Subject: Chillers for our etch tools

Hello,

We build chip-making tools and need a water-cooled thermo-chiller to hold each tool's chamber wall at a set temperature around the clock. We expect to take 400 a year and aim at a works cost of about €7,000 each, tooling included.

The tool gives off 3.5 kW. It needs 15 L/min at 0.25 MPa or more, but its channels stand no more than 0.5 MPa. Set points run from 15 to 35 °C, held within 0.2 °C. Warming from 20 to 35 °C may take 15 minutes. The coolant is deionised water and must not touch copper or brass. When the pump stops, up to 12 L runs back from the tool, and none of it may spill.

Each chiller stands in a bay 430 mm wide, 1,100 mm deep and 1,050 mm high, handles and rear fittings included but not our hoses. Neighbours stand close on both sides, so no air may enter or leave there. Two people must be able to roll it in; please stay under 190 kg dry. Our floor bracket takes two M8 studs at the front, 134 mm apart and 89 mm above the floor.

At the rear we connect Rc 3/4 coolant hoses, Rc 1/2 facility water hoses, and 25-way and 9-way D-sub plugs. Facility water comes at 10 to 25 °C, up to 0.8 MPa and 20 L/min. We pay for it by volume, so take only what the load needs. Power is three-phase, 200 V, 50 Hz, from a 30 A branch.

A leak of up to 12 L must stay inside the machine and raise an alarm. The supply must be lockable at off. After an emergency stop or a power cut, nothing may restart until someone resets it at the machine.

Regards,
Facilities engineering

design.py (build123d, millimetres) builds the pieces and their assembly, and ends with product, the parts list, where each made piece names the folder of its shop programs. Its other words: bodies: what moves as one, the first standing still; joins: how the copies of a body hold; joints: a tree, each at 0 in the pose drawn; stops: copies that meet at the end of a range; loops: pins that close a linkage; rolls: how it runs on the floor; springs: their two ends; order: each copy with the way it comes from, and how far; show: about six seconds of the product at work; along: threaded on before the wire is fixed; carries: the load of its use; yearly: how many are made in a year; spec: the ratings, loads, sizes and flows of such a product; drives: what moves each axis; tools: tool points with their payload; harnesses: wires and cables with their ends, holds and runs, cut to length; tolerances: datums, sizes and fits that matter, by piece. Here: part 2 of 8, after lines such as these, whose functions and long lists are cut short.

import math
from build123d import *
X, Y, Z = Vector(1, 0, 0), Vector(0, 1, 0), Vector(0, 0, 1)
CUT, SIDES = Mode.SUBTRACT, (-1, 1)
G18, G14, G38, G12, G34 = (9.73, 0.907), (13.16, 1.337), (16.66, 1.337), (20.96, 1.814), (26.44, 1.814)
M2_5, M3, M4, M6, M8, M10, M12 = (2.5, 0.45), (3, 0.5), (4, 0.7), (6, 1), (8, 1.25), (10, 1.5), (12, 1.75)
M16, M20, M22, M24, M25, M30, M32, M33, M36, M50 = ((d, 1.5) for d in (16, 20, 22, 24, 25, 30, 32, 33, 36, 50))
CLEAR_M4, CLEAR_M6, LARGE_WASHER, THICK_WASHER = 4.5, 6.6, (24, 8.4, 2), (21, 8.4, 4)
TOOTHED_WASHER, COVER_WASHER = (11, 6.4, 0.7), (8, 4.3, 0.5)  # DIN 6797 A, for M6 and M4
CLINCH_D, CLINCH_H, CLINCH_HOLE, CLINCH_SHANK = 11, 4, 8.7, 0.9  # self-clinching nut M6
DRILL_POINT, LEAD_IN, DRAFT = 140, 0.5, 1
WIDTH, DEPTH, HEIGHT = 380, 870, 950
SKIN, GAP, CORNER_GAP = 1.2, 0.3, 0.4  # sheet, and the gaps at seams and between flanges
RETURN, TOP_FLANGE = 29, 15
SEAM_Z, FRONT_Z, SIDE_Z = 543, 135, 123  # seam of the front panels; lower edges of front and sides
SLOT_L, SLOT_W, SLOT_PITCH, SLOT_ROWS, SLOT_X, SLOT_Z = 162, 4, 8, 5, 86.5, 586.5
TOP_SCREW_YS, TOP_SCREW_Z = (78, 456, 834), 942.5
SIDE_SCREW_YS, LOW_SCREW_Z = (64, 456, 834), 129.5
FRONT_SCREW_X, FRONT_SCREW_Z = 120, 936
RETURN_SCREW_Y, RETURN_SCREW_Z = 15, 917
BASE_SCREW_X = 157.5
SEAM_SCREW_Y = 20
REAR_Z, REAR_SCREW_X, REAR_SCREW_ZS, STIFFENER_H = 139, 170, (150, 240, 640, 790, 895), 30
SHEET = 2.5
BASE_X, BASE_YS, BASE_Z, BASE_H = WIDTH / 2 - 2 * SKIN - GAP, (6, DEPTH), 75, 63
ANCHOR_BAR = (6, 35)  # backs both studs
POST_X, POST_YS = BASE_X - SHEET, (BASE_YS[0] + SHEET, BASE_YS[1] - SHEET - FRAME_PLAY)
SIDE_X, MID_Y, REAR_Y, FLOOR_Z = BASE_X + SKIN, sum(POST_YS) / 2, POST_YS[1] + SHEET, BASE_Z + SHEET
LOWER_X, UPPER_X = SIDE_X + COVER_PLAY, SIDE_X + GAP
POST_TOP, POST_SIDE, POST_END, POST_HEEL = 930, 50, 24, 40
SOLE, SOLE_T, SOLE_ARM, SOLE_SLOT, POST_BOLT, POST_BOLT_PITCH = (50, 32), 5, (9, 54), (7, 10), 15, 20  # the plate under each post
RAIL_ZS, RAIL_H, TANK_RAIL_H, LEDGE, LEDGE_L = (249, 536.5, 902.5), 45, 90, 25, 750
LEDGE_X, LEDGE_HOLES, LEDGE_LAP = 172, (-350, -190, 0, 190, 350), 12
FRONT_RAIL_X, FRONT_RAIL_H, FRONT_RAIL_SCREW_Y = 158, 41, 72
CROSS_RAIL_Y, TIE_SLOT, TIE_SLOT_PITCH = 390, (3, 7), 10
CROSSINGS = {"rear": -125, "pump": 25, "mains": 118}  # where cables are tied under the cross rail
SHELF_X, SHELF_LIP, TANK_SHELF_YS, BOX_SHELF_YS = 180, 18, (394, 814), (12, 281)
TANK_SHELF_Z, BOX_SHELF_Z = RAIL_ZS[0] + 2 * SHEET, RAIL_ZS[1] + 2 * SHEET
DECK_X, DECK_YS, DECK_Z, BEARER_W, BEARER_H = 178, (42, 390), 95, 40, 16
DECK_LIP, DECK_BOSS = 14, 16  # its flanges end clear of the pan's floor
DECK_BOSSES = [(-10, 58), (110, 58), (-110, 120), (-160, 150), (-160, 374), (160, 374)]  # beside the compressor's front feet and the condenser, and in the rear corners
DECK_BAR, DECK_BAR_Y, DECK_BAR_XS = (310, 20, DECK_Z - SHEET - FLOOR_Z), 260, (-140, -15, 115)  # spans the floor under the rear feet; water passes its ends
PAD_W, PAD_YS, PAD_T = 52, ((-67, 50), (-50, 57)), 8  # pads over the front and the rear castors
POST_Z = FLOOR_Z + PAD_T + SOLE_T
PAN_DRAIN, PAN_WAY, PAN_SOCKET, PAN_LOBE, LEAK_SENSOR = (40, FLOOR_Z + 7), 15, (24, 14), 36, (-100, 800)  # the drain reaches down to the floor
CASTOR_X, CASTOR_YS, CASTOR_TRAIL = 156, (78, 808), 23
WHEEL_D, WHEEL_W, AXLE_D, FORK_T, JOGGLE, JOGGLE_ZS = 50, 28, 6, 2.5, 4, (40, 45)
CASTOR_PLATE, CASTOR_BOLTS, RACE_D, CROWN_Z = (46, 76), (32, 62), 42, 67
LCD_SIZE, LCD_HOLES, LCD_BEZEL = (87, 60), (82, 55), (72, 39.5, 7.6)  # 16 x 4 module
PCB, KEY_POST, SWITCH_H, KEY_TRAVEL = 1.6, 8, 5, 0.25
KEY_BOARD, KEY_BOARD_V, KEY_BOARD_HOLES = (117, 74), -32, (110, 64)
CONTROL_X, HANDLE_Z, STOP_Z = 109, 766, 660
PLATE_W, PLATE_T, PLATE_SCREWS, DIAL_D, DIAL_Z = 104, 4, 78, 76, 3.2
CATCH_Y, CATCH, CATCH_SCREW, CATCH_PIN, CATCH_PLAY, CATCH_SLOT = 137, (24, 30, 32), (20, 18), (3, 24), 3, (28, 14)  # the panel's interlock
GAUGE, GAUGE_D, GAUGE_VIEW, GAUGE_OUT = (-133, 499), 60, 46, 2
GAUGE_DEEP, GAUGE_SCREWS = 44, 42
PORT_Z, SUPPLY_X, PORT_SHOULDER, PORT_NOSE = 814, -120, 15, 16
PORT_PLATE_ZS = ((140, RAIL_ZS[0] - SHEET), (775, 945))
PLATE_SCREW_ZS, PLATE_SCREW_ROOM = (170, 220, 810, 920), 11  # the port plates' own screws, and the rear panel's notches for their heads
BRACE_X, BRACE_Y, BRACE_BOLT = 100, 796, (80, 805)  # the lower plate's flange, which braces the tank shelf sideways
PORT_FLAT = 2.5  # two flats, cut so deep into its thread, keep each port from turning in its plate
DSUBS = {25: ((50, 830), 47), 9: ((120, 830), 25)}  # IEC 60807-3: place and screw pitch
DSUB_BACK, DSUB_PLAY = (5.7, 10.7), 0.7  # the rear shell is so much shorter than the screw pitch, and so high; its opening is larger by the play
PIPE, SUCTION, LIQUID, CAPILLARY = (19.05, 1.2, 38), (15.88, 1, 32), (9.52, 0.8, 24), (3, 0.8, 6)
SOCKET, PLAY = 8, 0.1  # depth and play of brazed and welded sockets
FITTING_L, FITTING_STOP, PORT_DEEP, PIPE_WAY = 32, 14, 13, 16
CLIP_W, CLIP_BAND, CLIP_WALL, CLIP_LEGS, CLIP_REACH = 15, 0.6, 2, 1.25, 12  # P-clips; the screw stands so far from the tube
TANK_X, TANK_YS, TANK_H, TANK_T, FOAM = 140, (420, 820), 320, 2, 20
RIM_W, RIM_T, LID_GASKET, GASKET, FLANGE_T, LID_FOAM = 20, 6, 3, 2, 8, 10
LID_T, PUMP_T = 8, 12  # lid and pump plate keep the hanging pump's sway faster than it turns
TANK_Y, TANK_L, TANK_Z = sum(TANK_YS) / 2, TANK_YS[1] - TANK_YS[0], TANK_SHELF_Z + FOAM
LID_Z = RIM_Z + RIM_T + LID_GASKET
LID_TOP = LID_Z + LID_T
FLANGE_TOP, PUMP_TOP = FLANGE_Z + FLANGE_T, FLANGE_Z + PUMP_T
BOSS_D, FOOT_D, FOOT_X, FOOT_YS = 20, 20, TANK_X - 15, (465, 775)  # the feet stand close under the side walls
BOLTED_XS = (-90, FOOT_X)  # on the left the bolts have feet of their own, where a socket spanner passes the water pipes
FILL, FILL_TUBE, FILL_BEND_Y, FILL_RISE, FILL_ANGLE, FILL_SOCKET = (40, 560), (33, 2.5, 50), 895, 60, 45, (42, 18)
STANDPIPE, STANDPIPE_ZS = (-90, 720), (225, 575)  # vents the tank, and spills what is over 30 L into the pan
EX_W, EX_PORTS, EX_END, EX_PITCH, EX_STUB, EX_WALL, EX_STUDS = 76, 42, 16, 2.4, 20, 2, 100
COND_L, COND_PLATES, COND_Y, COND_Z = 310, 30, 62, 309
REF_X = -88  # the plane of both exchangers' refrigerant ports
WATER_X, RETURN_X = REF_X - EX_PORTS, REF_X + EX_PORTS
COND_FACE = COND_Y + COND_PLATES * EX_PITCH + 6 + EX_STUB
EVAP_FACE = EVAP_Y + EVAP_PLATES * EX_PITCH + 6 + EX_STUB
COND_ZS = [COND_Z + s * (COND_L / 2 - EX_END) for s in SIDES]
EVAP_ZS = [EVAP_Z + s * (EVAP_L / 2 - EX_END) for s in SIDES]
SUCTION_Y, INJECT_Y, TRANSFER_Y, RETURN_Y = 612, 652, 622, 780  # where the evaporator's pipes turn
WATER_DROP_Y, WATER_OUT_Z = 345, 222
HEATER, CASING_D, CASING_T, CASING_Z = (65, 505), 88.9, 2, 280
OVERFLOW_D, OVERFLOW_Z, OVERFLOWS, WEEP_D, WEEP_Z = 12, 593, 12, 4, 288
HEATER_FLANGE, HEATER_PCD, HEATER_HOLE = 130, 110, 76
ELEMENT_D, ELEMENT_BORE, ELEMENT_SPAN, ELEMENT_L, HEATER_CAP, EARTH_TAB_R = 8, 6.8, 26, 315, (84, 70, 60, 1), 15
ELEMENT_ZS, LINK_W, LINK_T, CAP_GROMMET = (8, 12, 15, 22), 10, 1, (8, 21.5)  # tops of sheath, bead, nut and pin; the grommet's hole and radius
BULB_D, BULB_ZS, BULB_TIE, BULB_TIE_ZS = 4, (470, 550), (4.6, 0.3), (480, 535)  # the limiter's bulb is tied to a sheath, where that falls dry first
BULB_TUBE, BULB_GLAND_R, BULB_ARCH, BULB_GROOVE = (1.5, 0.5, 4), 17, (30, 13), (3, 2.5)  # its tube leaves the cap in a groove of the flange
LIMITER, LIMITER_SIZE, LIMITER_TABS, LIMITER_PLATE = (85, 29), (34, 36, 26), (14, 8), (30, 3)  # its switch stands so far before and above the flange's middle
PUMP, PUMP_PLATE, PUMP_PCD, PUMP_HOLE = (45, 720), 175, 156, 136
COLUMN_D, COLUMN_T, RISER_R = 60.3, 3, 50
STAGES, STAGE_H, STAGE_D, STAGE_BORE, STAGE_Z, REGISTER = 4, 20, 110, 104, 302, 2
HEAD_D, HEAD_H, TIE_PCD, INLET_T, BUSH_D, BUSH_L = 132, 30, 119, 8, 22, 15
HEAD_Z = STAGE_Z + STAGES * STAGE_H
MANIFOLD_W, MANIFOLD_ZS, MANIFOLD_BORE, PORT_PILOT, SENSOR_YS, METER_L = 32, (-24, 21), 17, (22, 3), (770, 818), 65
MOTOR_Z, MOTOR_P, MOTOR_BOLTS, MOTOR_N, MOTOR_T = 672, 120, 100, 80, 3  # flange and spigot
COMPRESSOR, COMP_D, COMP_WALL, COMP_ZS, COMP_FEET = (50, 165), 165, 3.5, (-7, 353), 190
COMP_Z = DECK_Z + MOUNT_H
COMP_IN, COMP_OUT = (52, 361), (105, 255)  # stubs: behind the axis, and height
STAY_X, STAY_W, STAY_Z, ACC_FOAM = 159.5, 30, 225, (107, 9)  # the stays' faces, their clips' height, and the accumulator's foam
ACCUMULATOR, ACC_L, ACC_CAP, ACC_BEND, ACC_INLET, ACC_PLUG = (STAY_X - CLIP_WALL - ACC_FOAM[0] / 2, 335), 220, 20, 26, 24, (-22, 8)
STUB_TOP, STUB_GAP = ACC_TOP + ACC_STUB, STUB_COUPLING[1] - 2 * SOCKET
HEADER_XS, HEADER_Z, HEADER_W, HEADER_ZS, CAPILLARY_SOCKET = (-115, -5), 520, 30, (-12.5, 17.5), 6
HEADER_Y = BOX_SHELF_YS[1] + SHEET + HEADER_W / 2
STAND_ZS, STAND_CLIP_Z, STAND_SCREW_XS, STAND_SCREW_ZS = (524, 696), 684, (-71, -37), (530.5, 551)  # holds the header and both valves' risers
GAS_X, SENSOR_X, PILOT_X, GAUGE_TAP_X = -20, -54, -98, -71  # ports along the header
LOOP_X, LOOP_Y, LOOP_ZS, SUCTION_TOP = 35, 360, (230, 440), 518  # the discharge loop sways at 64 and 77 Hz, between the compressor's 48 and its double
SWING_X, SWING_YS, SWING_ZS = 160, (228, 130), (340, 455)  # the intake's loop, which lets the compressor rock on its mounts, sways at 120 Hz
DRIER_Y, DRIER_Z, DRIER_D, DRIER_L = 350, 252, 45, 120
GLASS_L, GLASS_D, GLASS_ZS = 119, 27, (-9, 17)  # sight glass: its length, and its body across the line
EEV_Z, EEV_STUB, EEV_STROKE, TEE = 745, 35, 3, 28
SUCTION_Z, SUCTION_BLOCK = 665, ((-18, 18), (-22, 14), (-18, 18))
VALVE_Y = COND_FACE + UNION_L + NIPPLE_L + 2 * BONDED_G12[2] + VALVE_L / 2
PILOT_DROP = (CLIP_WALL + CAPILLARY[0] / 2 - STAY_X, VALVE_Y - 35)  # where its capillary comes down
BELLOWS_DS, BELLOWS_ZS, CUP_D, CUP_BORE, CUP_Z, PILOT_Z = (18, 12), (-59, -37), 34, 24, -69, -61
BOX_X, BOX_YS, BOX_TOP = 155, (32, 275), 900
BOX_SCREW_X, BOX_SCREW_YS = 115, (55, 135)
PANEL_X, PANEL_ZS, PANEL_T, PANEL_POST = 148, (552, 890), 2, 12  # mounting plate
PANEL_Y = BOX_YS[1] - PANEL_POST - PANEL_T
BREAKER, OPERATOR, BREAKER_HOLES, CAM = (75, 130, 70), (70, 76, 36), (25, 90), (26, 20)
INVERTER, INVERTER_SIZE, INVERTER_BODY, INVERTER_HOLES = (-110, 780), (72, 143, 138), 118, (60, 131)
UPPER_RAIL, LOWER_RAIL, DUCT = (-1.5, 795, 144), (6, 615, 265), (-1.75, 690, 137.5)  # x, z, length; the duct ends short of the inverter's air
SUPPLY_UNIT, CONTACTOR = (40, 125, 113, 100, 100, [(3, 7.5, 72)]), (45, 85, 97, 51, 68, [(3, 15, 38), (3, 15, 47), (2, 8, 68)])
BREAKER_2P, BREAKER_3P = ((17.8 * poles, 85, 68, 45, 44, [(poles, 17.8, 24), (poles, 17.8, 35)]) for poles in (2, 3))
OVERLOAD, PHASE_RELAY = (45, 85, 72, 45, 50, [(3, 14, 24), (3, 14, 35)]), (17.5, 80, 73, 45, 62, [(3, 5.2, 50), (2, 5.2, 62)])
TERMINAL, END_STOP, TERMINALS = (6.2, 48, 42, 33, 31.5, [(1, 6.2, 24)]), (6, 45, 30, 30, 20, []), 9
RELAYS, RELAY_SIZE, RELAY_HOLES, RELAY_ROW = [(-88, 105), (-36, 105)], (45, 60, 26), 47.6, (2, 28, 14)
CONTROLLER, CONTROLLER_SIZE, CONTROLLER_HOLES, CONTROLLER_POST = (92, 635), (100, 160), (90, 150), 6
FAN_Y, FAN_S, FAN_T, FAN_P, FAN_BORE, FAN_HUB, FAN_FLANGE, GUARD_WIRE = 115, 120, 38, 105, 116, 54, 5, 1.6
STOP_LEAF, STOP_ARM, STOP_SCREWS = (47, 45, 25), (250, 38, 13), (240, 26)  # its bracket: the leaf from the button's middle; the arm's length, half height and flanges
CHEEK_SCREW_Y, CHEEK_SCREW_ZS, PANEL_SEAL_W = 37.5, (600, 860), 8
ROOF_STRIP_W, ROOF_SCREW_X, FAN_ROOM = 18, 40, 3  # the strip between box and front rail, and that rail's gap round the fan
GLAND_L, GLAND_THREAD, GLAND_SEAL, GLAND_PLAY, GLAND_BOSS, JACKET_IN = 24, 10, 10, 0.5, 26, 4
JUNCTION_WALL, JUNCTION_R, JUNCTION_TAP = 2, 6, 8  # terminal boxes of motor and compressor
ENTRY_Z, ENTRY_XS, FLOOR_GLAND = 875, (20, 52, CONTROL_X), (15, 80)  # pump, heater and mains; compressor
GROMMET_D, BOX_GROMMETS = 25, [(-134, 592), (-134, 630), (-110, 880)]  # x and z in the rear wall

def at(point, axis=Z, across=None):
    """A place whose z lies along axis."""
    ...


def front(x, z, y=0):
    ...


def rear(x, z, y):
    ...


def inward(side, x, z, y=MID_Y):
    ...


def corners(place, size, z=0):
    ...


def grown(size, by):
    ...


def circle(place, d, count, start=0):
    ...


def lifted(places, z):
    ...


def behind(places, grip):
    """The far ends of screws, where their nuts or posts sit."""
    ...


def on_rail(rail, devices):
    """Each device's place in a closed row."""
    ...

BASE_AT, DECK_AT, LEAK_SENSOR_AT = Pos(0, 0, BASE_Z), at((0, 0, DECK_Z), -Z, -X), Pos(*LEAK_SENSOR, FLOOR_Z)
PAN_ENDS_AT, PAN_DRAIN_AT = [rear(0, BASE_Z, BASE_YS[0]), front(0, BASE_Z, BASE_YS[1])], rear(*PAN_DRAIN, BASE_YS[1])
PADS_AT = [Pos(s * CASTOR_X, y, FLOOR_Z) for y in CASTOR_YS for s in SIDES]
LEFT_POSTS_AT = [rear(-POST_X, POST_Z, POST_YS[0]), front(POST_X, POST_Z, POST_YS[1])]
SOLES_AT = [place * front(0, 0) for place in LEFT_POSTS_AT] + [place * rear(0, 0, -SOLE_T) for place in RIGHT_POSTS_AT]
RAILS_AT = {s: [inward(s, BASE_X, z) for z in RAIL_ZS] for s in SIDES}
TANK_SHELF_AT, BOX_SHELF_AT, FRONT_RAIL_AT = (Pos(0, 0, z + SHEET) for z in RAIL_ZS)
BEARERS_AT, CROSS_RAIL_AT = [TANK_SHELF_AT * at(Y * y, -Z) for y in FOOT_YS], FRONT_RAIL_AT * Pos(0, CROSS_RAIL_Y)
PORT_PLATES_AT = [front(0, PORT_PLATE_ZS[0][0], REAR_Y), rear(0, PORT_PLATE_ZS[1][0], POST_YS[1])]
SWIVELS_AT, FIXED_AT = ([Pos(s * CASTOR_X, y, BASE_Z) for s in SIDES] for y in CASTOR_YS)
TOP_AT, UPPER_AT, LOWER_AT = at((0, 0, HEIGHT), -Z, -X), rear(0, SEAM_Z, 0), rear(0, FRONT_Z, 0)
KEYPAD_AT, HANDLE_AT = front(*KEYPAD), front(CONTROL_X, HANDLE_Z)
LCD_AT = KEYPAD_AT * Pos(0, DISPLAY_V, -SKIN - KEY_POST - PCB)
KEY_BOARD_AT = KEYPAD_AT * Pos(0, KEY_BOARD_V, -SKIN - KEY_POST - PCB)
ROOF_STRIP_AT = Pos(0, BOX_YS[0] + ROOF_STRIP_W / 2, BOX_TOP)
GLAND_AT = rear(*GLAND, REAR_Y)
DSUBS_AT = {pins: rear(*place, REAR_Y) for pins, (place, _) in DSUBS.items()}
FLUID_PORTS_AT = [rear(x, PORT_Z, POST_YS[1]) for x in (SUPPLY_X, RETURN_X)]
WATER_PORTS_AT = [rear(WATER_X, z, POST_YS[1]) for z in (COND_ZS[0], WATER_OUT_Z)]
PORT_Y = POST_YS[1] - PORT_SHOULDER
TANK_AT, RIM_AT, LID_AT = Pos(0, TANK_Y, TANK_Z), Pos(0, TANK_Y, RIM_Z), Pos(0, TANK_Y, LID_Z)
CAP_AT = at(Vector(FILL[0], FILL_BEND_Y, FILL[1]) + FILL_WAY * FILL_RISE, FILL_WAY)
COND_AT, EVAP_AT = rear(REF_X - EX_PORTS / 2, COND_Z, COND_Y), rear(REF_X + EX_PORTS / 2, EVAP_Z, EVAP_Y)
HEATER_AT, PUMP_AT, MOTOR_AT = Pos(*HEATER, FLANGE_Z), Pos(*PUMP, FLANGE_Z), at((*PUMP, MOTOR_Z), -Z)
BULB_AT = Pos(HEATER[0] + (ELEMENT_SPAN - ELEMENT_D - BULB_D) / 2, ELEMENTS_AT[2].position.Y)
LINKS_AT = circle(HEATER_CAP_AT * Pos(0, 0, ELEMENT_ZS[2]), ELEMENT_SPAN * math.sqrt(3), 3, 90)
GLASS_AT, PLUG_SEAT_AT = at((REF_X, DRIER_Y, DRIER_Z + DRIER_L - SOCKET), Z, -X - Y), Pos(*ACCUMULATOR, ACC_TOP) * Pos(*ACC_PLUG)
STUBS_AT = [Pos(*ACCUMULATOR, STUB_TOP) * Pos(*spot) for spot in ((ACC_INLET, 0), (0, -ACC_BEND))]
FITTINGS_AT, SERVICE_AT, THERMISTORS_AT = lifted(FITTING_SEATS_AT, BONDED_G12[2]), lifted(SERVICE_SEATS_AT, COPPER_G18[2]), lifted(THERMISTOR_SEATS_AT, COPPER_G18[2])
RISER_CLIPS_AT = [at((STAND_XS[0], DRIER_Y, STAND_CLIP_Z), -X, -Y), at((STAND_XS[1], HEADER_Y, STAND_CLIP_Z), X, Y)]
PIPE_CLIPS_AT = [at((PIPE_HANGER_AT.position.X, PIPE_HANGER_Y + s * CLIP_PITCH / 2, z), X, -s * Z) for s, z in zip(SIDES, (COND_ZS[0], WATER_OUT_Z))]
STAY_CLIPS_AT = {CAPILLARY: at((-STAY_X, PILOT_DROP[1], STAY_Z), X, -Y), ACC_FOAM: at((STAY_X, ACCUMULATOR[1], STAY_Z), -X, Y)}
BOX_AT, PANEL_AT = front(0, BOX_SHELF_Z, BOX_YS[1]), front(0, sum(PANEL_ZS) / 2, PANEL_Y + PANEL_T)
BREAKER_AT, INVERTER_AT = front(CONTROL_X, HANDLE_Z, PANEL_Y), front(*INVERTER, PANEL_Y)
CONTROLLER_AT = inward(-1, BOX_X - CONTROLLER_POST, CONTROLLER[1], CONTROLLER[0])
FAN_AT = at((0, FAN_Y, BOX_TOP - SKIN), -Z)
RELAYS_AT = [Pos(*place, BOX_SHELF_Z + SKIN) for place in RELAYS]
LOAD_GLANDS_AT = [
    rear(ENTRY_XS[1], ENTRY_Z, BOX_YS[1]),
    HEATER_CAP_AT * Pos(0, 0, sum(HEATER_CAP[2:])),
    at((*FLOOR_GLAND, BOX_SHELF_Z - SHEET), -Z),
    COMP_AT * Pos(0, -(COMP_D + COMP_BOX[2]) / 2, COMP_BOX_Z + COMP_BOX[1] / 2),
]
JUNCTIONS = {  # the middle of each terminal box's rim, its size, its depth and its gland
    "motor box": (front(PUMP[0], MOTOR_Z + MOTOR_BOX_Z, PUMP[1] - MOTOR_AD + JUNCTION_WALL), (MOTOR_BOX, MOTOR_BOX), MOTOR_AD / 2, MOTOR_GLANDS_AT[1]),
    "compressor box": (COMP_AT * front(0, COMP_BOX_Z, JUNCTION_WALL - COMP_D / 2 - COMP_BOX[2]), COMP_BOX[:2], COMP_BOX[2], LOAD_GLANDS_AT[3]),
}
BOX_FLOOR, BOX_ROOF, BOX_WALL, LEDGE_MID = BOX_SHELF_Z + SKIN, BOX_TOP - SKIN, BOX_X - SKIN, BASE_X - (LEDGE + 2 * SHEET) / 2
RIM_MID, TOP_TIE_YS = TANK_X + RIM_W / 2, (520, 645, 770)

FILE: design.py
TIES_AT = {  # the bundle runs along each one's x
    "mains": [at((LEDGE_MID, y, RAIL_ZS[2] + SHEET), Z, Y) for y in TOP_TIE_YS],
    "rear": [at((-BOX_WALL, 90, 810), X, Z), at((-135, 140, BOX_ROOF), -Z, Y), at((BOX_GROMMETS[2][0], 248, BOX_ROOF), -Z, Y),
             *(at((-LEDGE_MID, y, RAIL_ZS[2] + SHEET), Z, Y) for y in TOP_TIE_YS), *(at((x, POST_YS[1], 915), -Y, X) for x in (-120, 10, 80))],
    "gas": [at((-BOX_WALL, 230, BOX_GROMMETS[1][1]), X, Y), at((-125, BOX_YS[1], 720), Y, Z), *(at((-RIM_MID, y, LID_TOP), Z, Y) for y in (432, 570))],
    "tank": [at((-BOX_WALL, 230, BOX_GROMMETS[0][1]), X, Y), *(at((x, TANK_YS[0] - RIM_W / 2, LID_TOP), Z, X) for x in (-112, 10, 100)),
             *(at((RIM_MID, y, LID_TOP), Z, Y) for y in (465, 555))],
    "leak": [*(at((-LEDGE_MID, y, RAIL_ZS[1] + SHEET), Z, Y) for y in (400, 530, 660, 790)), *(at((SHEET - POST_X, 835, z), X, -Z) for z in (470, 330, 190))],
    "floor": [at((x, 46, BOX_FLOOR), Z, X) for x in (-62, 85)],
    "compressor": [at((-5, 160, BOX_FLOOR), Z, Y)],
    "fan": [at((-BOX_WALL, 60, 785), X, Z), at((-100, 70, BOX_ROOF), -Z, X)],
    "panel": [at((105, 55, BOX_ROOF), -Z, X)],
    "keypad": [at((-BOX_WALL, 43, 750), X, Z)],
    "meter": [at((SUPPLY_X - MANIFOLD_W / 2, 712, PORT_Z + 6), -X, Z)],
}
DEVICES_AT = on_rail(UPPER_RAIL, [END_STOP, SUPPLY_UNIT, BREAKER_2P, *[TERMINAL] * TERMINALS, END_STOP])
DEVICES_AT += on_rail(LOWER_RAIL, [END_STOP, CONTACTOR, CONTACTOR, PHASE_RELAY, BREAKER_3P, OVERLOAD, CONTACTOR, END_STOP])[::-1]

EARTH_SEATS = {  # a toothed washer lies on each, and under each loose nut
    "box earth": [at((BOX_X, 195, ENTRY_Z), X), Pos(130, 150, BOX_TOP), Pos(-75, 235, BOX_TOP), Pos(75, 170, BOX_TOP)],  # mains; frame and front panel; power supply; rail
    "floor earth": [Pos(50, 130, BOX_FLOOR)],  # compressor
    "frame earth": [Pos(LEDGE_X, 270, RAIL_ZS[2] + SHEET)],
    "posts": [Pos(s * CASTOR_X + x, y, POST_Z)  # on to the base and the left side frame
              for s in SIDES for y in (POST_YS[0] + POST_BOLT, POST_YS[1] - POST_BOLT) for x in (-POST_BOLT_PITCH / 2, POST_BOLT_PITCH / 2)],
}
EARTH_SHEETS = {"box earth": SKIN, "frame earth": SHEET}
EARTH_WASHERS = EARTH_SEATS | {key: EARTH_SEATS[key] + behind(EARTH_SEATS[key], t) for key, t in EARTH_SHEETS.items()}

# Screws by what they hold: the middle of the face under each head
M4X8 = {
    "base": [front(s * BASE_SCREW_X, LOW_SCREW_Z, BASE_YS[0]) for s in SIDES],
    "port plates": [rear(s * REAR_SCREW_X, z, REAR_Y) for s in SIDES for z in PLATE_SCREW_ZS],
    "gauge": [front(-REAR_SCREW_X, GAUGE[1] + s * GAUGE_SCREWS / 2, BASE_YS[0]) for s in SIDES],
    "stand": [rear(x, STAND_SCREW_ZS[1], BOX_SHELF_YS[1] + SHEET) for x in STAND_SCREW_XS],
    "header": [front(x, STAND_SCREW_ZS[0], BOX_SHELF_YS[1]) for x in STAND_SCREW_XS],
    "box": [Pos(s * BOX_SCREW_X, y, BOX_SHELF_Z + SKIN) for s in SIDES for y in BOX_SCREW_YS],
    "panel": corners(PANEL_AT, (2 * PANEL_X - 20, PANEL_ZS[1] - PANEL_ZS[0] - 16), PANEL_T),
    "rails": [front(x + s * (length / 2 - 20), z, PANEL_Y - 1) for x, z, length in (UPPER_RAIL, LOWER_RAIL, DUCT) for s in SIDES],
    "inverter": corners(INVERTER_AT, INVERTER_HOLES, 3),
    "stop": [at((BOX_X, STOP_SCREWS[0], STOP_Z + s * STOP_SCREWS[1]), X) for s in SIDES],
    "cheeks": [front(s * REAR_SCREW_X, z, BASE_YS[0]) for s in SIDES for z in REAR_SCREW_ZS[2::2]],
    "box sides": [at((s * BOX_WALL, CHEEK_SCREW_Y, z), -s * X, -Y) for s in SIDES for z in CHEEK_SCREW_ZS],
    "stop arm": [inward(1, BOX_WALL - SHEET, STOP_Z + s * STOP_SCREWS[1], CHEEK_SCREW_Y) for s in SIDES],
    "box roof": behind([ROOF_STRIP_AT * Pos(s * ROOF_SCREW_X, 0) for s in SIDES], SKIN),
    "interlock": [at((BOX_X, CATCH_Y + CATCH_SCREW[0], HANDLE_Z + s * CATCH_SCREW[1]), X) for s in SIDES],
    "rear": [rear(s * REAR_SCREW_X, z, REAR_Y + SKIN) for s in SIDES for z in REAR_SCREW_ZS],
    "sides": [at((s * SIDE_X, y, LOW_SCREW_Z), s * X) for s in SIDES for y in SIDE_SCREW_YS],
    "lower": [at((s * LOWER_X, RETURN_SCREW_Y, LOW_SCREW_Z), s * X) for s in SIDES],
    "seam": [Pos(s * FRONT_SCREW_X, SEAM_SCREW_Y, SEAM_Z - GAP) for s in SIDES],
    "upper": [p for s in SIDES for p in (front(s * FRONT_SCREW_X, FRONT_SCREW_Z), at((s * UPPER_X, RETURN_SCREW_Y, RETURN_SCREW_Z), s * X))],
    "top": [at((s * WIDTH / 2, y, TOP_SCREW_Z), s * X) for s in SIDES for y in TOP_SCREW_YS],
    **{key: corners(rim, grown(size, -2 * JUNCTION_R), JUNCTION_WALL) for key, (rim, size, *_) in JUNCTIONS.items()},
}
BONDING = {"sides": (2, 5), "top": (2, 5), "lower": (0, 1), "rear": (0, 5)}  # toothed washers under these screws earth each cover through its paint
COVER_WASHERS = {key: [M4X8[key][k] for k in picks] for key, picks in BONDING.items()}
M4X8 |= {key: [place * Pos(0, 0, COVER_WASHER[2] * (k in picks)) for k, place in enumerate(M4X8[key])] for key, picks in BONDING.items()}
M4X12 = {
    "breaker": corners(BREAKER_AT, BREAKER_HOLES, 6),
    "fan": behind(circle(FAN_AT, FAN_P * math.sqrt(2), 4, 45), SKIN + GUARD_WIRE),
    "relays": [place * Pos(0, s * RELAY_HOLES / 2, 6) for place in RELAYS_AT for s in SIDES],
}
M6X12 = {
    "castors": [p for place in SWIVELS_AT + FIXED_AT for p in behind(corners(place, CASTOR_BOLTS), FORK_T)],
    "condenser": [Pos(COND_AT.position.X + s * 15, COND_Y + 30, DECK_Z + SHEET) for s in SIDES],
    "tank shelf": [Pos(s * LEDGE_X, MID_Y + y, TANK_SHELF_Z) for s in SIDES for y in LEDGE_HOLES[2::2]],
    "box shelf": [Pos(s * LEDGE_X, MID_Y + y, BOX_SHELF_Z) for s in SIDES for y in LEDGE_HOLES[:2]],
    "front rail": [Pos(s * LEDGE_X, FRONT_RAIL_SCREW_Y, RAIL_ZS[2] + 2 * SHEET) for s in SIDES],
    "pipe clips": [place * Pos(PIPE[0] / 2 + CLIP_REACH, 0, CLIP_LEGS) for place in PIPE_CLIPS_AT],
    "riser clips": [place * Pos(LIQUID[0] / 2 + CLIP_REACH, 0, CLIP_LEGS) for place in RISER_CLIPS_AT],
    **{key: lifted(seats, TOOTHED_WASHER[2]) for key, seats in EARTH_SEATS.items()},
    "stays": [place * Pos(stock[0] / 2 + CLIP_REACH, 0, CLIP_LEGS) for stock, place in STAY_CLIPS_AT.items()],
    "brace": [at((s * BRACE_BOLT[0], BRACE_BOLT[1], RAIL_ZS[0]), -Z) for s in SIDES],
    "cross rail": [CROSS_RAIL_AT * Pos(s * LEDGE_X, 0, SHEET) for s in SIDES],
    "tank": [at((x, y, TANK_SHELF_Z - 2 * SHEET), -Z) for x in BOLTED_XS for y in FOOT_YS],
    "deck": [*(Pos(*spot, DECK_Z) for spot in DECK_BOSSES), *(Pos(x, DECK_BAR_Y, DECK_Z) for x in DECK_BAR_XS)],
}
M6X18 = {
    "lid": [Pos(s * (TANK_X + RIM_W / 2), TANK_Y + k * (TANK_L + RIM_W) / 4, LID_TOP) for s in SIDES for k in range(-2, 3)]
    + corners(LID_AT, (100, TANK_L + RIM_W), LID_T),
    "motor": circle(MOTOR_AT * Pos(0, 0, FLANGE_T), MOTOR_BOLTS, 4, 45),
    "heater": circle(Pos(*HEATER, FLANGE_TOP + HEATER_CAP[3]), HEATER_PCD, 4, 45),
}
M6X20 = {"pump": circle(Pos(*PUMP, PUMP_TOP), PUMP_PCD, 6, 30)}
M3X6 = {"controller": corners(CONTROLLER_AT, CONTROLLER_HOLES, PCB)}
JACK_POSTS = {"signals": [DSUBS_AT[pins] * Pos(s * pitch / 2, 0, 1) for pins, (_, pitch) in DSUBS.items() for s in SIDES]}
KEYPAD_SCREWS = behind(corners(LCD_AT, LCD_HOLES) + corners(KEY_BOARD_AT, KEY_BOARD_HOLES), 0)
HANDLE_SCREWS = corners(HANDLE_AT, (PLATE_SCREWS, PLATE_SCREWS), PLATE_T)
TIE_BOLTS = circle(at((*PUMP, STAGE_Z - INLET_T), -Z), TIE_PCD, 4, 45)
M4_NUTS = {
    "fan": behind(M4X12["fan"], GUARD_WIRE + SKIN + FAN_FLANGE),
    "handle": behind(HANDLE_SCREWS, PLATE_T + SKIN),
    "links": [place * Pos(0, s * ELEMENT_SPAN / 2, LINK_T) for place in LINKS_AT for s in SIDES],
}
M6_NUTS = {name: behind([place * Pos(0, s * EX_STUDS / 2, 0) for s in SIDES], t) for name, place, t in (("condenser", COND_AT, SHEET), ("evaporator", EVAP_AT, TANK_T))}
M6_NUTS |= {key: behind(M6X12[key], t + 2 * TOOTHED_WASHER[2]) for key, t in EARTH_SHEETS.items()}
CLINCH_GRIPS = {  # from each bolt's head to the far face of the sheet that holds its nut
    **dict.fromkeys(("condenser", "tank shelf", "box shelf", "front rail", "cross rail", "brace"), 2 * SHEET),
    **dict.fromkeys(("pipe clips", "riser clips", "stays"), CLIP_LEGS + SHEET),
    "floor earth": TOOTHED_WASHER[2] + SKIN + SHEET,
}
CLINCH_NUTS = {key: behind(M6X12[key], grip) for key, grip in CLINCH_GRIPS.items()}
STAYS_AT = [at((s * STAY_X, bolt.position.Y, RAIL_ZS[0]), s * X, s * Y) for s, bolt in zip(SIDES, M6X12["stays"])]


def route(start, *turns):
    """A pipe's centre line: each turn gives the coordinates that change."""
    points = [Vector(start)]
    for turn in turns:
        points.append(Vector(*(turn.get(axis, value) for axis, value in zip("xyz", points[-1]))))
    return points


TUBE_STOPS = [(place * Pos(0, 0, FITTING_STOP)).position for place in FITTINGS_AT]
HEADER_IN, HEADER_TAP, EEV_END = HEADER_Z + HEADER_ZS[0] + SOCKET, HEADER_Y - HEADER_W / 2 + CAPILLARY_SOCKET, EEV_STUB - SOCKET
ROUTES = {
    "discharge": route((COMPRESSOR[0], COMPRESSOR[1] + COMP_OUT[0], COMP_Z + COMP_OUT[1] - SOCKET), dict(z=LOOP_ZS[1]), dict(x=LOOP_X, y=LOOP_Y), dict(z=LOOP_ZS[0]), dict(x=GAS_X, y=HEADER_Y), dict(z=HEADER_IN)),
    "condenser": route((REF_X, COND_FACE - SOCKET, COND_ZS[1]), dict(y=HEADER_Y), dict(z=HEADER_IN)),
    "liquid": route((REF_X, COND_FACE - SOCKET, COND_ZS[0]), dict(y=DRIER_Y), dict(z=DRIER_Z + SOCKET)),
    "liquid riser": route(GLASS_AT.position + Z * (GLASS_L - SOCKET), dict(z=EEV_Z - EEV_END)),
    "gas riser": route((GAS_X, HEADER_Y, HEADER_Z + HEADER_ZS[1] - SOCKET), dict(z=EEV_Z - EEV_END)),
    "expansion": route((REF_X, DRIER_Y + EEV_END, EEV_Z), dict(y=INJECT_Y - TEE / 2 + SOCKET)),
    "hot gas": route((GAS_X, HEADER_Y + EEV_END, EEV_Z), dict(y=INJECT_Y), dict(x=REF_X + TEE / 2 - SOCKET)),
    "evaporator in": route((REF_X, EVAP_FACE - SOCKET, EVAP_ZS[0]), dict(y=INJECT_Y), dict(z=EEV_Z - TEE / 2 + SOCKET)),
    "evaporator out": route((REF_X, EVAP_FACE - SOCKET, EVAP_ZS[1]), dict(y=SUCTION_Y), dict(z=SUCTION_Z + SUCTION_BLOCK[2][0] + SOCKET)),
    "suction": route((REF_X + SUCTION_BLOCK[0][1] - SOCKET, SUCTION_Y, SUCTION_Z), dict(x=GAS_X), dict(y=ACCUMULATOR[1]), dict(x=ACCUMULATOR[0] + ACC_INLET), dict(z=STUB_TOP + STUB_GAP)),
    "intake": route(STUBS_AT[1].position + Z * STUB_GAP, dict(z=SWING_ZS[1]), dict(x=SWING_X, y=SWING_YS[0]), dict(z=SWING_ZS[0]), dict(y=SWING_YS[1]),
                    dict(z=SUCTION_TOP), dict(x=COMPRESSOR[0], y=COMPRESSOR[1] + COMP_IN[0]), dict(z=COMP_Z + COMP_IN[1] - SOCKET)),
    "pilot": route((PILOT_X, HEADER_TAP, HEADER_Z), dict(y=PILOT_DROP[1]), dict(x=PILOT_DROP[0]), dict(z=COND_ZS[0] + PILOT_Z), dict(x=WATER_X), dict(y=VALVE_Y - CUP_D / 2 + 5)),
    "gauge": route((GAUGE_TAP_X, HEADER_TAP, HEADER_Z), dict(y=120), dict(z=GAUGE[1]), dict(x=GAUGE[0]), dict(y=BASE_YS[0] + GAUGE_DEEP - 6)),
    "water in": route(TUBE_STOPS[0], dict(y=PORT_Y + SOCKET)),
    "water out": route(TUBE_STOPS[1], dict(y=WATER_DROP_Y), dict(z=WATER_OUT_Z), dict(y=PORT_Y + SOCKET)),
    "supply": route(TUBE_STOPS[2], dict(x=SUPPLY_X), dict(z=TUBE_STOPS[3].Z)),
    "return": route(TUBE_STOPS[4], dict(z=EVAP_ZS[1]), dict(y=EVAP_FACE - SOCKET)),
    "transfer": route((RETURN_X, EVAP_FACE - SOCKET, EVAP_ZS[0]), dict(y=TRANSFER_Y), dict(x=HEATER[0]), dict(y=HEATER[1] + CASING_D / 2 - 2 * CASING_T)),
    "pump riser": route((PUMP[0] - RISER_R, PUMP[1], HEAD_Z + HEAD_H - SOCKET), dict(z=PUMP_TOP + 6)),
    "bulb": route(BULB_AT.position + Z * BULB_ZS[1], dict(z=OVERFLOW_Z), dict(x=HEATER[0], y=HEATER[1] - BULB_GLAND_R, z=LID_Z), dict(z=FLANGE_TOP + BULB_ARCH[1]), dict(y=HEATER[1] - BULB_ARCH[0]),
                  dict(z=FLANGE_TOP - BULB_TUBE[0]), dict(y=HEATER[1] - LIMITER[0]), dict(z=FLANGE_TOP + LIMITER[1] - LIMITER_SIZE[1] / 2)),
    "fill": route((FILL[0], TANK_YS[1] + SOCKET, FILL[1]), dict(y=FILL_BEND_Y), dict(y=CAP_AT.position.Y, z=CAP_AT.position.Z)),
}
PIPES_AT = {name: Pos(points[0]) for name, points in ROUTES.items()}
BARE_ENDS = {"suction": (9, 9), "intake": (9, 9), "expansion": (9, 9), "supply": (19, 19)}  # what the foam leaves of each end


# ---------------------------------------------------------------- features that many pieces share


def block(xs, ys, zs, mode=Mode.ADD):
    with Locations((min(xs), min(ys), min(zs))):
        Box(*(max(v) - min(v) for v in (xs, ys, zs)), align=Align.MIN, mode=mode)


def rod(d, zs, *places, mode=Mode.ADD):
    with Locations(*(place * Pos(0, 0, sum(zs) / 2) for place in places or [Pos()])):
        Cylinder(d / 2, max(zs) - min(zs), mode=mode)


def bore(d, zs, *places):
    rod(d, zs, *places, mode=CUT)


def pad(size, r, zs, *places, mode=Mode.ADD, draft=0):
    """A rectangle with round corners, from one height to another; with draft it narrows that way."""
    with BuildSketch(*(Plane(place).offset(zs[0]) for place in places or [Pos()])) as outline:
        RectangleRounded(size[0], size[1], r)
    extrude(outline.sketch, zs[1] - zs[0], taper=draft, mode=mode)


def hexagon(flats, zs, place=Pos(), mode=Mode.ADD):
    with BuildSketch(Plane(place).offset(zs[0])) as outline:
        RegularPolygon(flats / 2, 6, major_radius=False)
    extrude(outline.sketch, zs[1] - zs[0], mode=mode)


def contour(*profile):
    """A face through these points; a third number rounds that corner or, if negative, chamfers it."""
    with BuildSketch(mode=Mode.PRIVATE) as face:
        Polygon(*(point[:2] for point in profile), align=None)
        for u, v, size in (point for point in profile if len(point) == 3):
            (fillet if size > 0 else chamfer)(face.vertices().sort_by_distance((u, v, 0))[0], abs(size))
    return face.sketch


def symmetric(*half):
    return *half, *((-u, *rest) for u, *rest in reversed(half))


def turned(*profile, mode=Mode.ADD):
    """Revolves a contour of (radius, height) points about z."""
    revolve(Plane.XZ * contour(*profile), Axis.Z, mode=mode)


def thread_outline(size, tip, shoulder):
    """An outside thread's points for turned, from its chamfered tip to the relief at its shoulder."""
    r, deep, relief = size[0] / 2, round(0.75 * size[1], 1), shoulder + math.copysign(round(3.4 * size[1]) / 2, tip - shoulder)
    return (r, tip, -deep), (r, relief), (r - deep, relief), (r - deep, shoulder)


def drilled(d, deep, *mouths, kind="drill"):
    """Rows of a hole table: kind, size, depth and mouth, whose z points out of the metal. Kinds: drill, flat, ream, bore, tap."""
    return [(kind, d, deep, mouth) for mouth in mouths]


def stock_drill(d):
    return round(20 * d) / 20


def tapped(size, deep, *mouths, core=None, kind="drill"):
    """A thread, and its core hole, which runs on two pitches if its depth isn't given."""
    return drilled(stock_drill(size[0] - size[1]), core or round(deep + 2 * size[1], 1), *mouths, kind=kind) + drilled(size, deep, *mouths, kind="tap")


def brazing_socket(stock, *mouths, deep=SOCKET):
    return drilled(stock_drill(stock[0] + PLAY), deep, *mouths, kind="flat")


def cut_holes(table):
    for kind, size, deep, mouth in table:
        bore(size[0] if kind == "tap" else size, (-deep, 0), mouth)
        if kind == "drill":
            with Locations(mouth * at(-Z * deep, -Z)):
                Cone(size / 2, 0, size / 2 / math.tan(math.radians(DRILL_POINT / 2)), align=(Align.CENTER, Align.CENTER, Align.MIN), mode=CUT)


def seen_from(place, others):
    return [place.inverse() * other for other in others]


def holes(d, screws, place, deep=12):
    """Holes for these screws in the piece that lies at place."""
    bore(d, (-deep, 0.5), *seen_from(place, screws))


def both(half):
    return -half, half

def flange(side, face, span, high, t, wall=None):
    """A flange folded up, with an inside radius of t, from sheet that lies on z = 0. face: its outer face; wall: its span above the bend."""
    way, across_x = (1 if side[0] == "+" else -1), side[1] == "x"
    plane, sign = (Plane.XZ, -1) if across_x else (Plane.YZ, 1)
    with BuildSketch(plane.offset(sign * span[0])) as bend:
        with Locations((face - way * 2 * t, 2 * t)):
            Circle(2 * t)
            Circle(t, mode=CUT)
        with Locations((face - way * t, t)):
            Rectangle(2 * t, 2 * t, mode=Mode.INTERSECT)
    extrude(bend.sketch, sign * (span[1] - span[0]))
    sizes = (face, face - way * t), wall or span
    block(*(sizes if across_x else sizes[::-1]), (2 * t, high))


def folded(xs, ys, t, highs):
    """A sheet of outer sizes xs and ys, with flanges of these heights on the sides named. At corners the x flanges cover the others."""
    def span(axis, inset):
        low, high = xs if axis == "x" else ys
        return low + inset * (f"-{axis}" in highs), high - inset * (f"+{axis}" in highs)

    block(span("x", 2 * t), span("y", 2 * t), (0, t))
    for side, high in highs.items():
        along, inset = ("y", 0) if side[1] == "x" else ("x", t + CORNER_GAP)
        flange(side, span(side[1], 0)[side[0] == "+"], span(along, 2 * t), high, t, span(along, inset))


def all_round(high):
    return dict.fromkeys(("-x", "+x", "-y", "+y"), high)


def slots(length, rows, x, y):
    """Two banks of air slots."""
    with BuildSketch() as banks:
        with Locations((0, y)), GridLocations(2 * x, SLOT_PITCH, 2, rows):
            SlotOverall(length, SLOT_W)
    extrude(banks.sketch, SKIN, mode=CUT)


def tube(points, stock):
    """A bent tube along these points, which starts at its own origin."""
    (d, wall, radius), points = stock, [point - points[0] for point in points]
    with BuildPart() as pipe:
        with BuildLine() as path:
            FilletPolyline(*points, radius=radius) if len(points) > 2 else Line(*points)
        with BuildSketch(Plane((0, 0, 0), z_dir=points[1])):
            Circle(d / 2)
            Circle(d / 2 - wall, mode=CUT)
        sweep(path=path.wire())
    return pipe.part


def ring(outer, inner, length):
    with BuildPart() as piece:
        rod(outer, (0, length))
        bore(inner, (0, length))
    return piece.part


def bush(outer, inner, length, lead=LEAD_IN):
    """A turned ring with a chamfer at each end."""
    with BuildPart() as piece:
        turned((inner / 2, 0), (outer / 2, 0, -lead), (outer / 2, length, -lead), (inner / 2, length))
    return piece.part


# ---------------------------------------------------------------- base and frame


def make_base():
    """A trough whose ends are closed by welded plates. Its floor is pierced only under the pads, which are welded all round."""
    with BuildPart() as base:
        folded(both(BASE_X), (BASE_YS[0] + SHEET, BASE_YS[1] - SHEET), SHEET, {"-x": BASE_H, "+x": BASE_H})
        holes(M4[0], M4X8["sides"] + M4X8["lower"], BASE_AT)
        holes(CLEAR_M6, M6X12["castors"], BASE_AT)
    return base.part


def castor_pad(end):
    """Takes a castor from below and a post from above."""
    first, last = PAD_YS[end]
    with BuildPart() as plate:
        pad((PAD_W, last - first), 3, (0, PAD_T), Pos(0, (first + last) / 2))
        holes(M6[0], M6X12["castors"] + M6X12["posts"], PADS_AT[2 * end], 2 * PAD_T)
    return plate.part


def make_castor_pad():
    return castor_pad(0)


def make_rear_castor_pad():
    return castor_pad(1)


def make_anchor_bar():
    """Stands behind the studs, from one front pad to the other."""
    with BuildPart() as bar:
        Box(2 * CASTOR_X - PAD_W, *ANCHOR_BAR)
    return bar.part


def make_deck():
    """It is coated by itself and bolted onto bosses and a bar, and water runs through under it. Its flanges stop short of the front castors' pads."""
    with BuildPart() as deck:
        folded(both(DECK_X - 2 * SHEET), (DECK_YS[0] + 2 * SHEET, DECK_YS[1]), SHEET, {"+y": DECK_LIP})
        flange("-y", DECK_YS[0], both(CASTOR_X - PAD_W / 2 - 2), DECK_LIP, SHEET)
        for side, face in zip(("-x", "+x"), both(DECK_X)):
            flange(side, face, (CASTOR_YS[0] + PAD_YS[0][1] + 6, DECK_YS[1] - 4 * SHEET), DECK_LIP, SHEET)
        holes(CLINCH_HOLE, M6X12["condenser"], DECK_AT)
        holes(CLEAR_M6, M6X12["deck"], DECK_AT)
    return deck.part


def make_deck_boss():
    return bush(DECK_BOSS, M6[0], DECK_BAR[2])


def make_deck_bar():
    with BuildPart() as bar:
        Box(*DECK_BAR)
        bore(M6[0], both(DECK_BAR[2] / 2), *(Pos(x, 0) for x in DECK_BAR_XS))
    return bar.part


def trough_side(length, high, t):
    """Closes the open side of a folded trough."""
    with BuildPart() as wall:
        block(both(length / 2), (0, high), (0, t))
        fillet(wall.edges().filter_by(Axis.Z).group_by(Axis.Y)[0], 2 * t)
    return wall.part


def make_pan_front():
    with BuildPart() as wall:
        add(trough_side(2 * BASE_X, BASE_H, SHEET))
        holes(CLEAR_M4, M4X8["base"], PAN_ENDS_AT[0])
    return wall.part


def make_pan_rear():
    with BuildPart() as wall:
        add(trough_side(2 * BASE_X, BASE_H, SHEET))
        rod(PAN_LOBE, (-SHEET, 0), *seen_from(PAN_ENDS_AT[1], [PAN_DRAIN_AT]))  # land for the socket's weld
        holes(PAN_WAY, [PAN_DRAIN_AT], PAN_ENDS_AT[1])
    return wall.part


def make_pan_socket():
    """Rc 3/8 to ISO 7-1; the 1 : 16 taper is left parallel"""
    return bush(PAN_SOCKET[0], G38[0], PAN_SOCKET[1])


def make_pan_plug():
    """DIN 906 R 3/8."""
    with BuildPart() as plug:
        rod(G38[0], (-10, 0))
        hexagon(8, (-5, 0), mode=CUT)
    return plug.part


def make_post_sole():
    """Both legs of a post are welded onto it. Its slots take up the side frame's length."""
    (wide, deep), (arm, length) = SOLE, SOLE_ARM
    with BuildPart() as sole:
        extrude(contour((0, 0, 2 * SHEET), (0, length, 2), (-arm, length, 2), (-arm, deep, 4), (-wide, deep, 4), (-wide, 0, 2)), SOLE_T, dir=Z)
        pad(SOLE_SLOT, 3, (-SOLE_T, 0), *seen_from(SOLES_AT[0], EARTH_SEATS["posts"][:2]), mode=CUT)
    return sole.part


def make_left_post():
    high = POST_TOP - POST_Z
    with BuildPart() as post:
        folded((-POST_HEEL, 0), (0, high), SHEET, {"+x": POST_SIDE})
        block((-POST_HEEL, -POST_END), (BASE_H - SOLE_T, high), (0, SHEET), CUT)
        for zs in ((LOW_SCREW_Z - 5, LOW_SCREW_Z + 5), (RETURN_SCREW_Z - 5, POST_TOP)):  # room for the tips of the front panels' screws
            block((-2 * SHEET - 1, 0), [z - POST_Z for z in zs], (0, 11), CUT)
        for place in LEFT_POSTS_AT:
            holes(M4[0], M4X8["base"] + M4X8["gauge"] + M4X8["rear"] + M4X8["port plates"], place)
            holes(CLEAR_M6, M4X8["sides"][2::3], place)
    return post.part


def make_right_post():
    return mirror(make_left_post(), Plane.YZ)


def rail_blank(high=RAIL_H):
    block(both(POST_YS[1] - MID_Y), (2 * SHEET, high), (0, SHEET))
    flange("-y", 0, both(LEDGE_L / 2), LEDGE, SHEET)


def ledge_holes():
    bore(CLINCH_HOLE, (0, SHEET), *(at((y, 0, BASE_X - LEDGE_X), Y) for y in LEDGE_HOLES))


def make_tank_rail():
    """Its ledge runs on inside each post, and is welded to it there."""
    with BuildPart() as rail:
        rail_blank(TANK_RAIL_H)
        block(both(POST_YS[1] - MID_Y - POST_SIDE + LEDGE_LAP), (0, SHEET), (2 * SHEET + GAP, LEDGE))
        ledge_holes()
    return rail.part


def make_side_rail():
    with BuildPart() as rail:
        rail_blank()
        ledge_holes()
    return rail.part


def make_left_top_rail():
    with BuildPart() as rail:
        rail_blank()
        holes(M4[0], M4X8["top"] + M4X8["upper"], RAILS_AT[-1][2])
        holes(CLINCH_HOLE, M6X12["front rail"] + M6X12["cross rail"], RAILS_AT[-1][2])
        holes(CLEAR_M6, [Pos(-2 * LEDGE_X, 0) * M6X12["frame earth"][0]], RAILS_AT[-1][2])
    return rail.part


def make_right_top_rail():
    return mirror(make_left_top_rail(), Plane.YZ)


def make_front_rail():
    end = FRONT_RAIL_SCREW_Y + 12
    with BuildPart() as rail:
        folded(both(FRONT_RAIL_X), (SKIN, end), SHEET, {"-y": FRONT_RAIL_H})
        block(both(SHELF_X), (RETURN, end), (0, SHEET))
        pad(grown((FAN_S, FAN_S), 2 * FAN_ROOM), 6, (0, SHEET), Pos(0, FAN_Y), mode=CUT)
        holes(M4[0], M4X8["upper"], FRONT_RAIL_AT)
        holes(CLEAR_M6, M6X12["front rail"] + M4X8["box roof"], FRONT_RAIL_AT)
    return rail.part


def make_cross_rail():
    """Braces the top rails at mid length. A cable tie goes through each pair of slots."""
    with BuildPart() as rail:
        folded(both(SHELF_X), both(BEARER_W / 2), SHEET, {"-y": BEARER_H, "+y": BEARER_H})
        holes(CLEAR_M6, M6X12["cross rail"], CROSS_RAIL_AT)
        pad(TIE_SLOT, 1, (0, SHEET), *(Pos(x + s * TIE_SLOT_PITCH / 2, 0) for x in CROSSINGS.values() for s in SIDES), mode=CUT)
    return rail.part


def make_tank_shelf():
    with BuildPart() as shelf:
        folded(both(SHELF_X), TANK_SHELF_YS, SHEET, {"-y": SHELF_LIP})
        holes(CLEAR_M6, M6X12["tank shelf"] + M6X12["tank"], TANK_SHELF_AT)
        holes(CLINCH_HOLE, M6X12["brace"], TANK_SHELF_AT)
        bore(FILL_TUBE[0] + 7, (0, SHEET), Pos(*STANDPIPE))  # it also drains the shelf
    return shelf.part


def make_tank_bearer():
    """A channel under each pair of the tank's feet."""
    with BuildPart() as bearer:
        folded(both(BASE_X - LEDGE - 1.5), both(BEARER_W / 2), SHEET, {"-y": BEARER_H, "+y": BEARER_H})
        holes(CLEAR_M6, M6X12["tank"], BEARERS_AT[0])
    return bearer.part


def make_box_shelf():
    with BuildPart() as shelf:
        folded(both(SHELF_X), BOX_SHELF_YS, SHEET, {"+y": SHELF_LIP})
        holes(CLEAR_M6, M6X12["box shelf"], BOX_SHELF_AT)
        holes(M4[0], M4X8["box"] + M4X8["stand"] + M4X8["seam"] + M4X12["relays"], BOX_SHELF_AT)
        holes(CLINCH_HOLE, M6X12["floor earth"], BOX_SHELF_AT)
        holes(M20[0] + GLAND_PLAY, LOAD_GLANDS_AT, BOX_SHELF_AT)
    return shelf.part


def port_plate(k, ports, size):
    block(both(SHELF_X), (0, PORT_PLATE_ZS[k][1] - PORT_PLATE_ZS[k][0]), (0, SHEET))
    holes(CLEAR_M4, M4X8["port plates"] + M4X8["rear"], PORT_PLATES_AT[k])
    with BuildSketch(*map(Plane, seen_from(PORT_PLATES_AT[k], ports))) as openings:
        Circle((size[0] + 1) / 2)
        Rectangle(size[0] - 2 * PORT_FLAT + 0.5, 2 * size[0], mode=Mode.INTERSECT)
    extrude(openings.sketch, SHEET, mode=CUT)


def make_lower_port_plate():
    with BuildPart() as plate:
        port_plate(0, WATER_PORTS_AT, M30)
        flange("+y", RAIL_ZS[0] + SHEET - PORT_PLATE_ZS[0][0], both(BRACE_X), REAR_Y - BRACE_Y, SHEET)
        holes(CLEAR_M6, M6X12["brace"], PORT_PLATES_AT[0])
    return plate.part


def make_upper_port_plate():
    place = PORT_PLATES_AT[1]
    with BuildPart() as plate:
        port_plate(1, FLUID_PORTS_AT, M36)
        holes(M32[0] + 0.5, [GLAND_AT], place)
        holes(M3[0], JACK_POSTS["signals"], place)
        for pins, (_, pitch) in DSUBS.items():
            pad(grown((pitch - DSUB_BACK[0], DSUB_BACK[1]), DSUB_PLAY), 1.5, (-SHEET, 0), *seen_from(place, [DSUBS_AT[pins]]), mode=CUT)
    return plate.part


def castor_plate():
    pad(CASTOR_PLATE, 6, (-FORK_T, 0))
    bore(CLEAR_M6, (-FORK_T, 0), *corners(Pos(), CASTOR_BOLTS))


def castor_fork(top, trail, *side):
    """A pressed crown, two legs that step in toward the wheel's hub, and the riveted axle. Heights are from the floor."""
    leg, floor, axle = WHEEL_W / 2 + 1 + FORK_T, Pos(0, 0, -BASE_Z), Vector(0, trail, WHEEL_D / 2 - BASE_Z)
    for t, mode in ((0, Mode.ADD), (FORK_T, CUT)):
        half = (leg - t, 0), (leg - t, JOGGLE_ZS[0] + t / 3, 2 + t), (leg + JOGGLE - t, JOGGLE_ZS[1] + t / 3, 12 - t), (leg + JOGGLE - t, top - t, 4 - t)
        extrude(floor * (Plane.XZ * contour(*symmetric(*half))), WHEEL_D, both=True, mode=mode)
    extrude(floor * (Plane.YZ.offset(-WHEEL_W) * contour(*side)), 2 * WHEEL_W, dir=X, mode=Mode.INTERSECT)
    rod(AXLE_D + 3, (leg, leg + 1.5), *(at(axle, s * X) for s in SIDES))
    rod(AXLE_D, both(leg), at(axle, X))


def make_swivel_plate():
    rivet = CROWN_Z - BASE_Z - FORK_T - PLAY
    with BuildPart() as plate:
        castor_plate()
        rod(RACE_D, (-2 * FORK_T, -FORK_T))
        rod(10, (rivet, -FORK_T))  # king pin, riveted under the crown
        rod(16, (rivet - 2, rivet))
    return plate.part


def make_swivel_fork():
    with BuildPart() as fork:
        castor_fork(CROWN_Z, CASTOR_TRAIL, (-24, CROWN_Z), (-24, 17, 27), (32, 17, 9), (32, 35, 9), (13, 43, 9), (21, CROWN_Z))
        rod(RACE_D, (CROWN_Z - BASE_Z - 1, -2 * FORK_T - PLAY))
        bore(10.2, (WHEEL_D - BASE_Z, 0))
    return fork.part


def make_fixed_fork():
    with BuildPart() as fork:
        castor_fork(BASE_Z - 1, 0, *symmetric((6.5, 16, 4), (26, 60, 4), (14, 67, 3), (14, BASE_Z)))
        castor_plate()
    return fork.part


def make_wheel():
    with BuildPart() as wheel:
        turned((0, -WHEEL_W / 2), (WHEEL_D / 2, -WHEEL_W / 2, 2), (WHEEL_D / 2, WHEEL_W / 2, 2), (0, WHEEL_W / 2))
        rod(16, both(WHEEL_W / 2 + 0.8))
        bore(AXLE_D + 0.2, both(WHEEL_W))
    return wheel.part


# ---------------------------------------------------------------- covers


def make_top_cover():
    with BuildPart() as cover:
        folded(both(WIDTH / 2), (RETURN, DEPTH), SKIN, dict.fromkeys(("-x", "+x", "+y"), TOP_FLANGE))
        holes(CLEAR_M4, M4X8["top"], TOP_AT)
    return cover.part
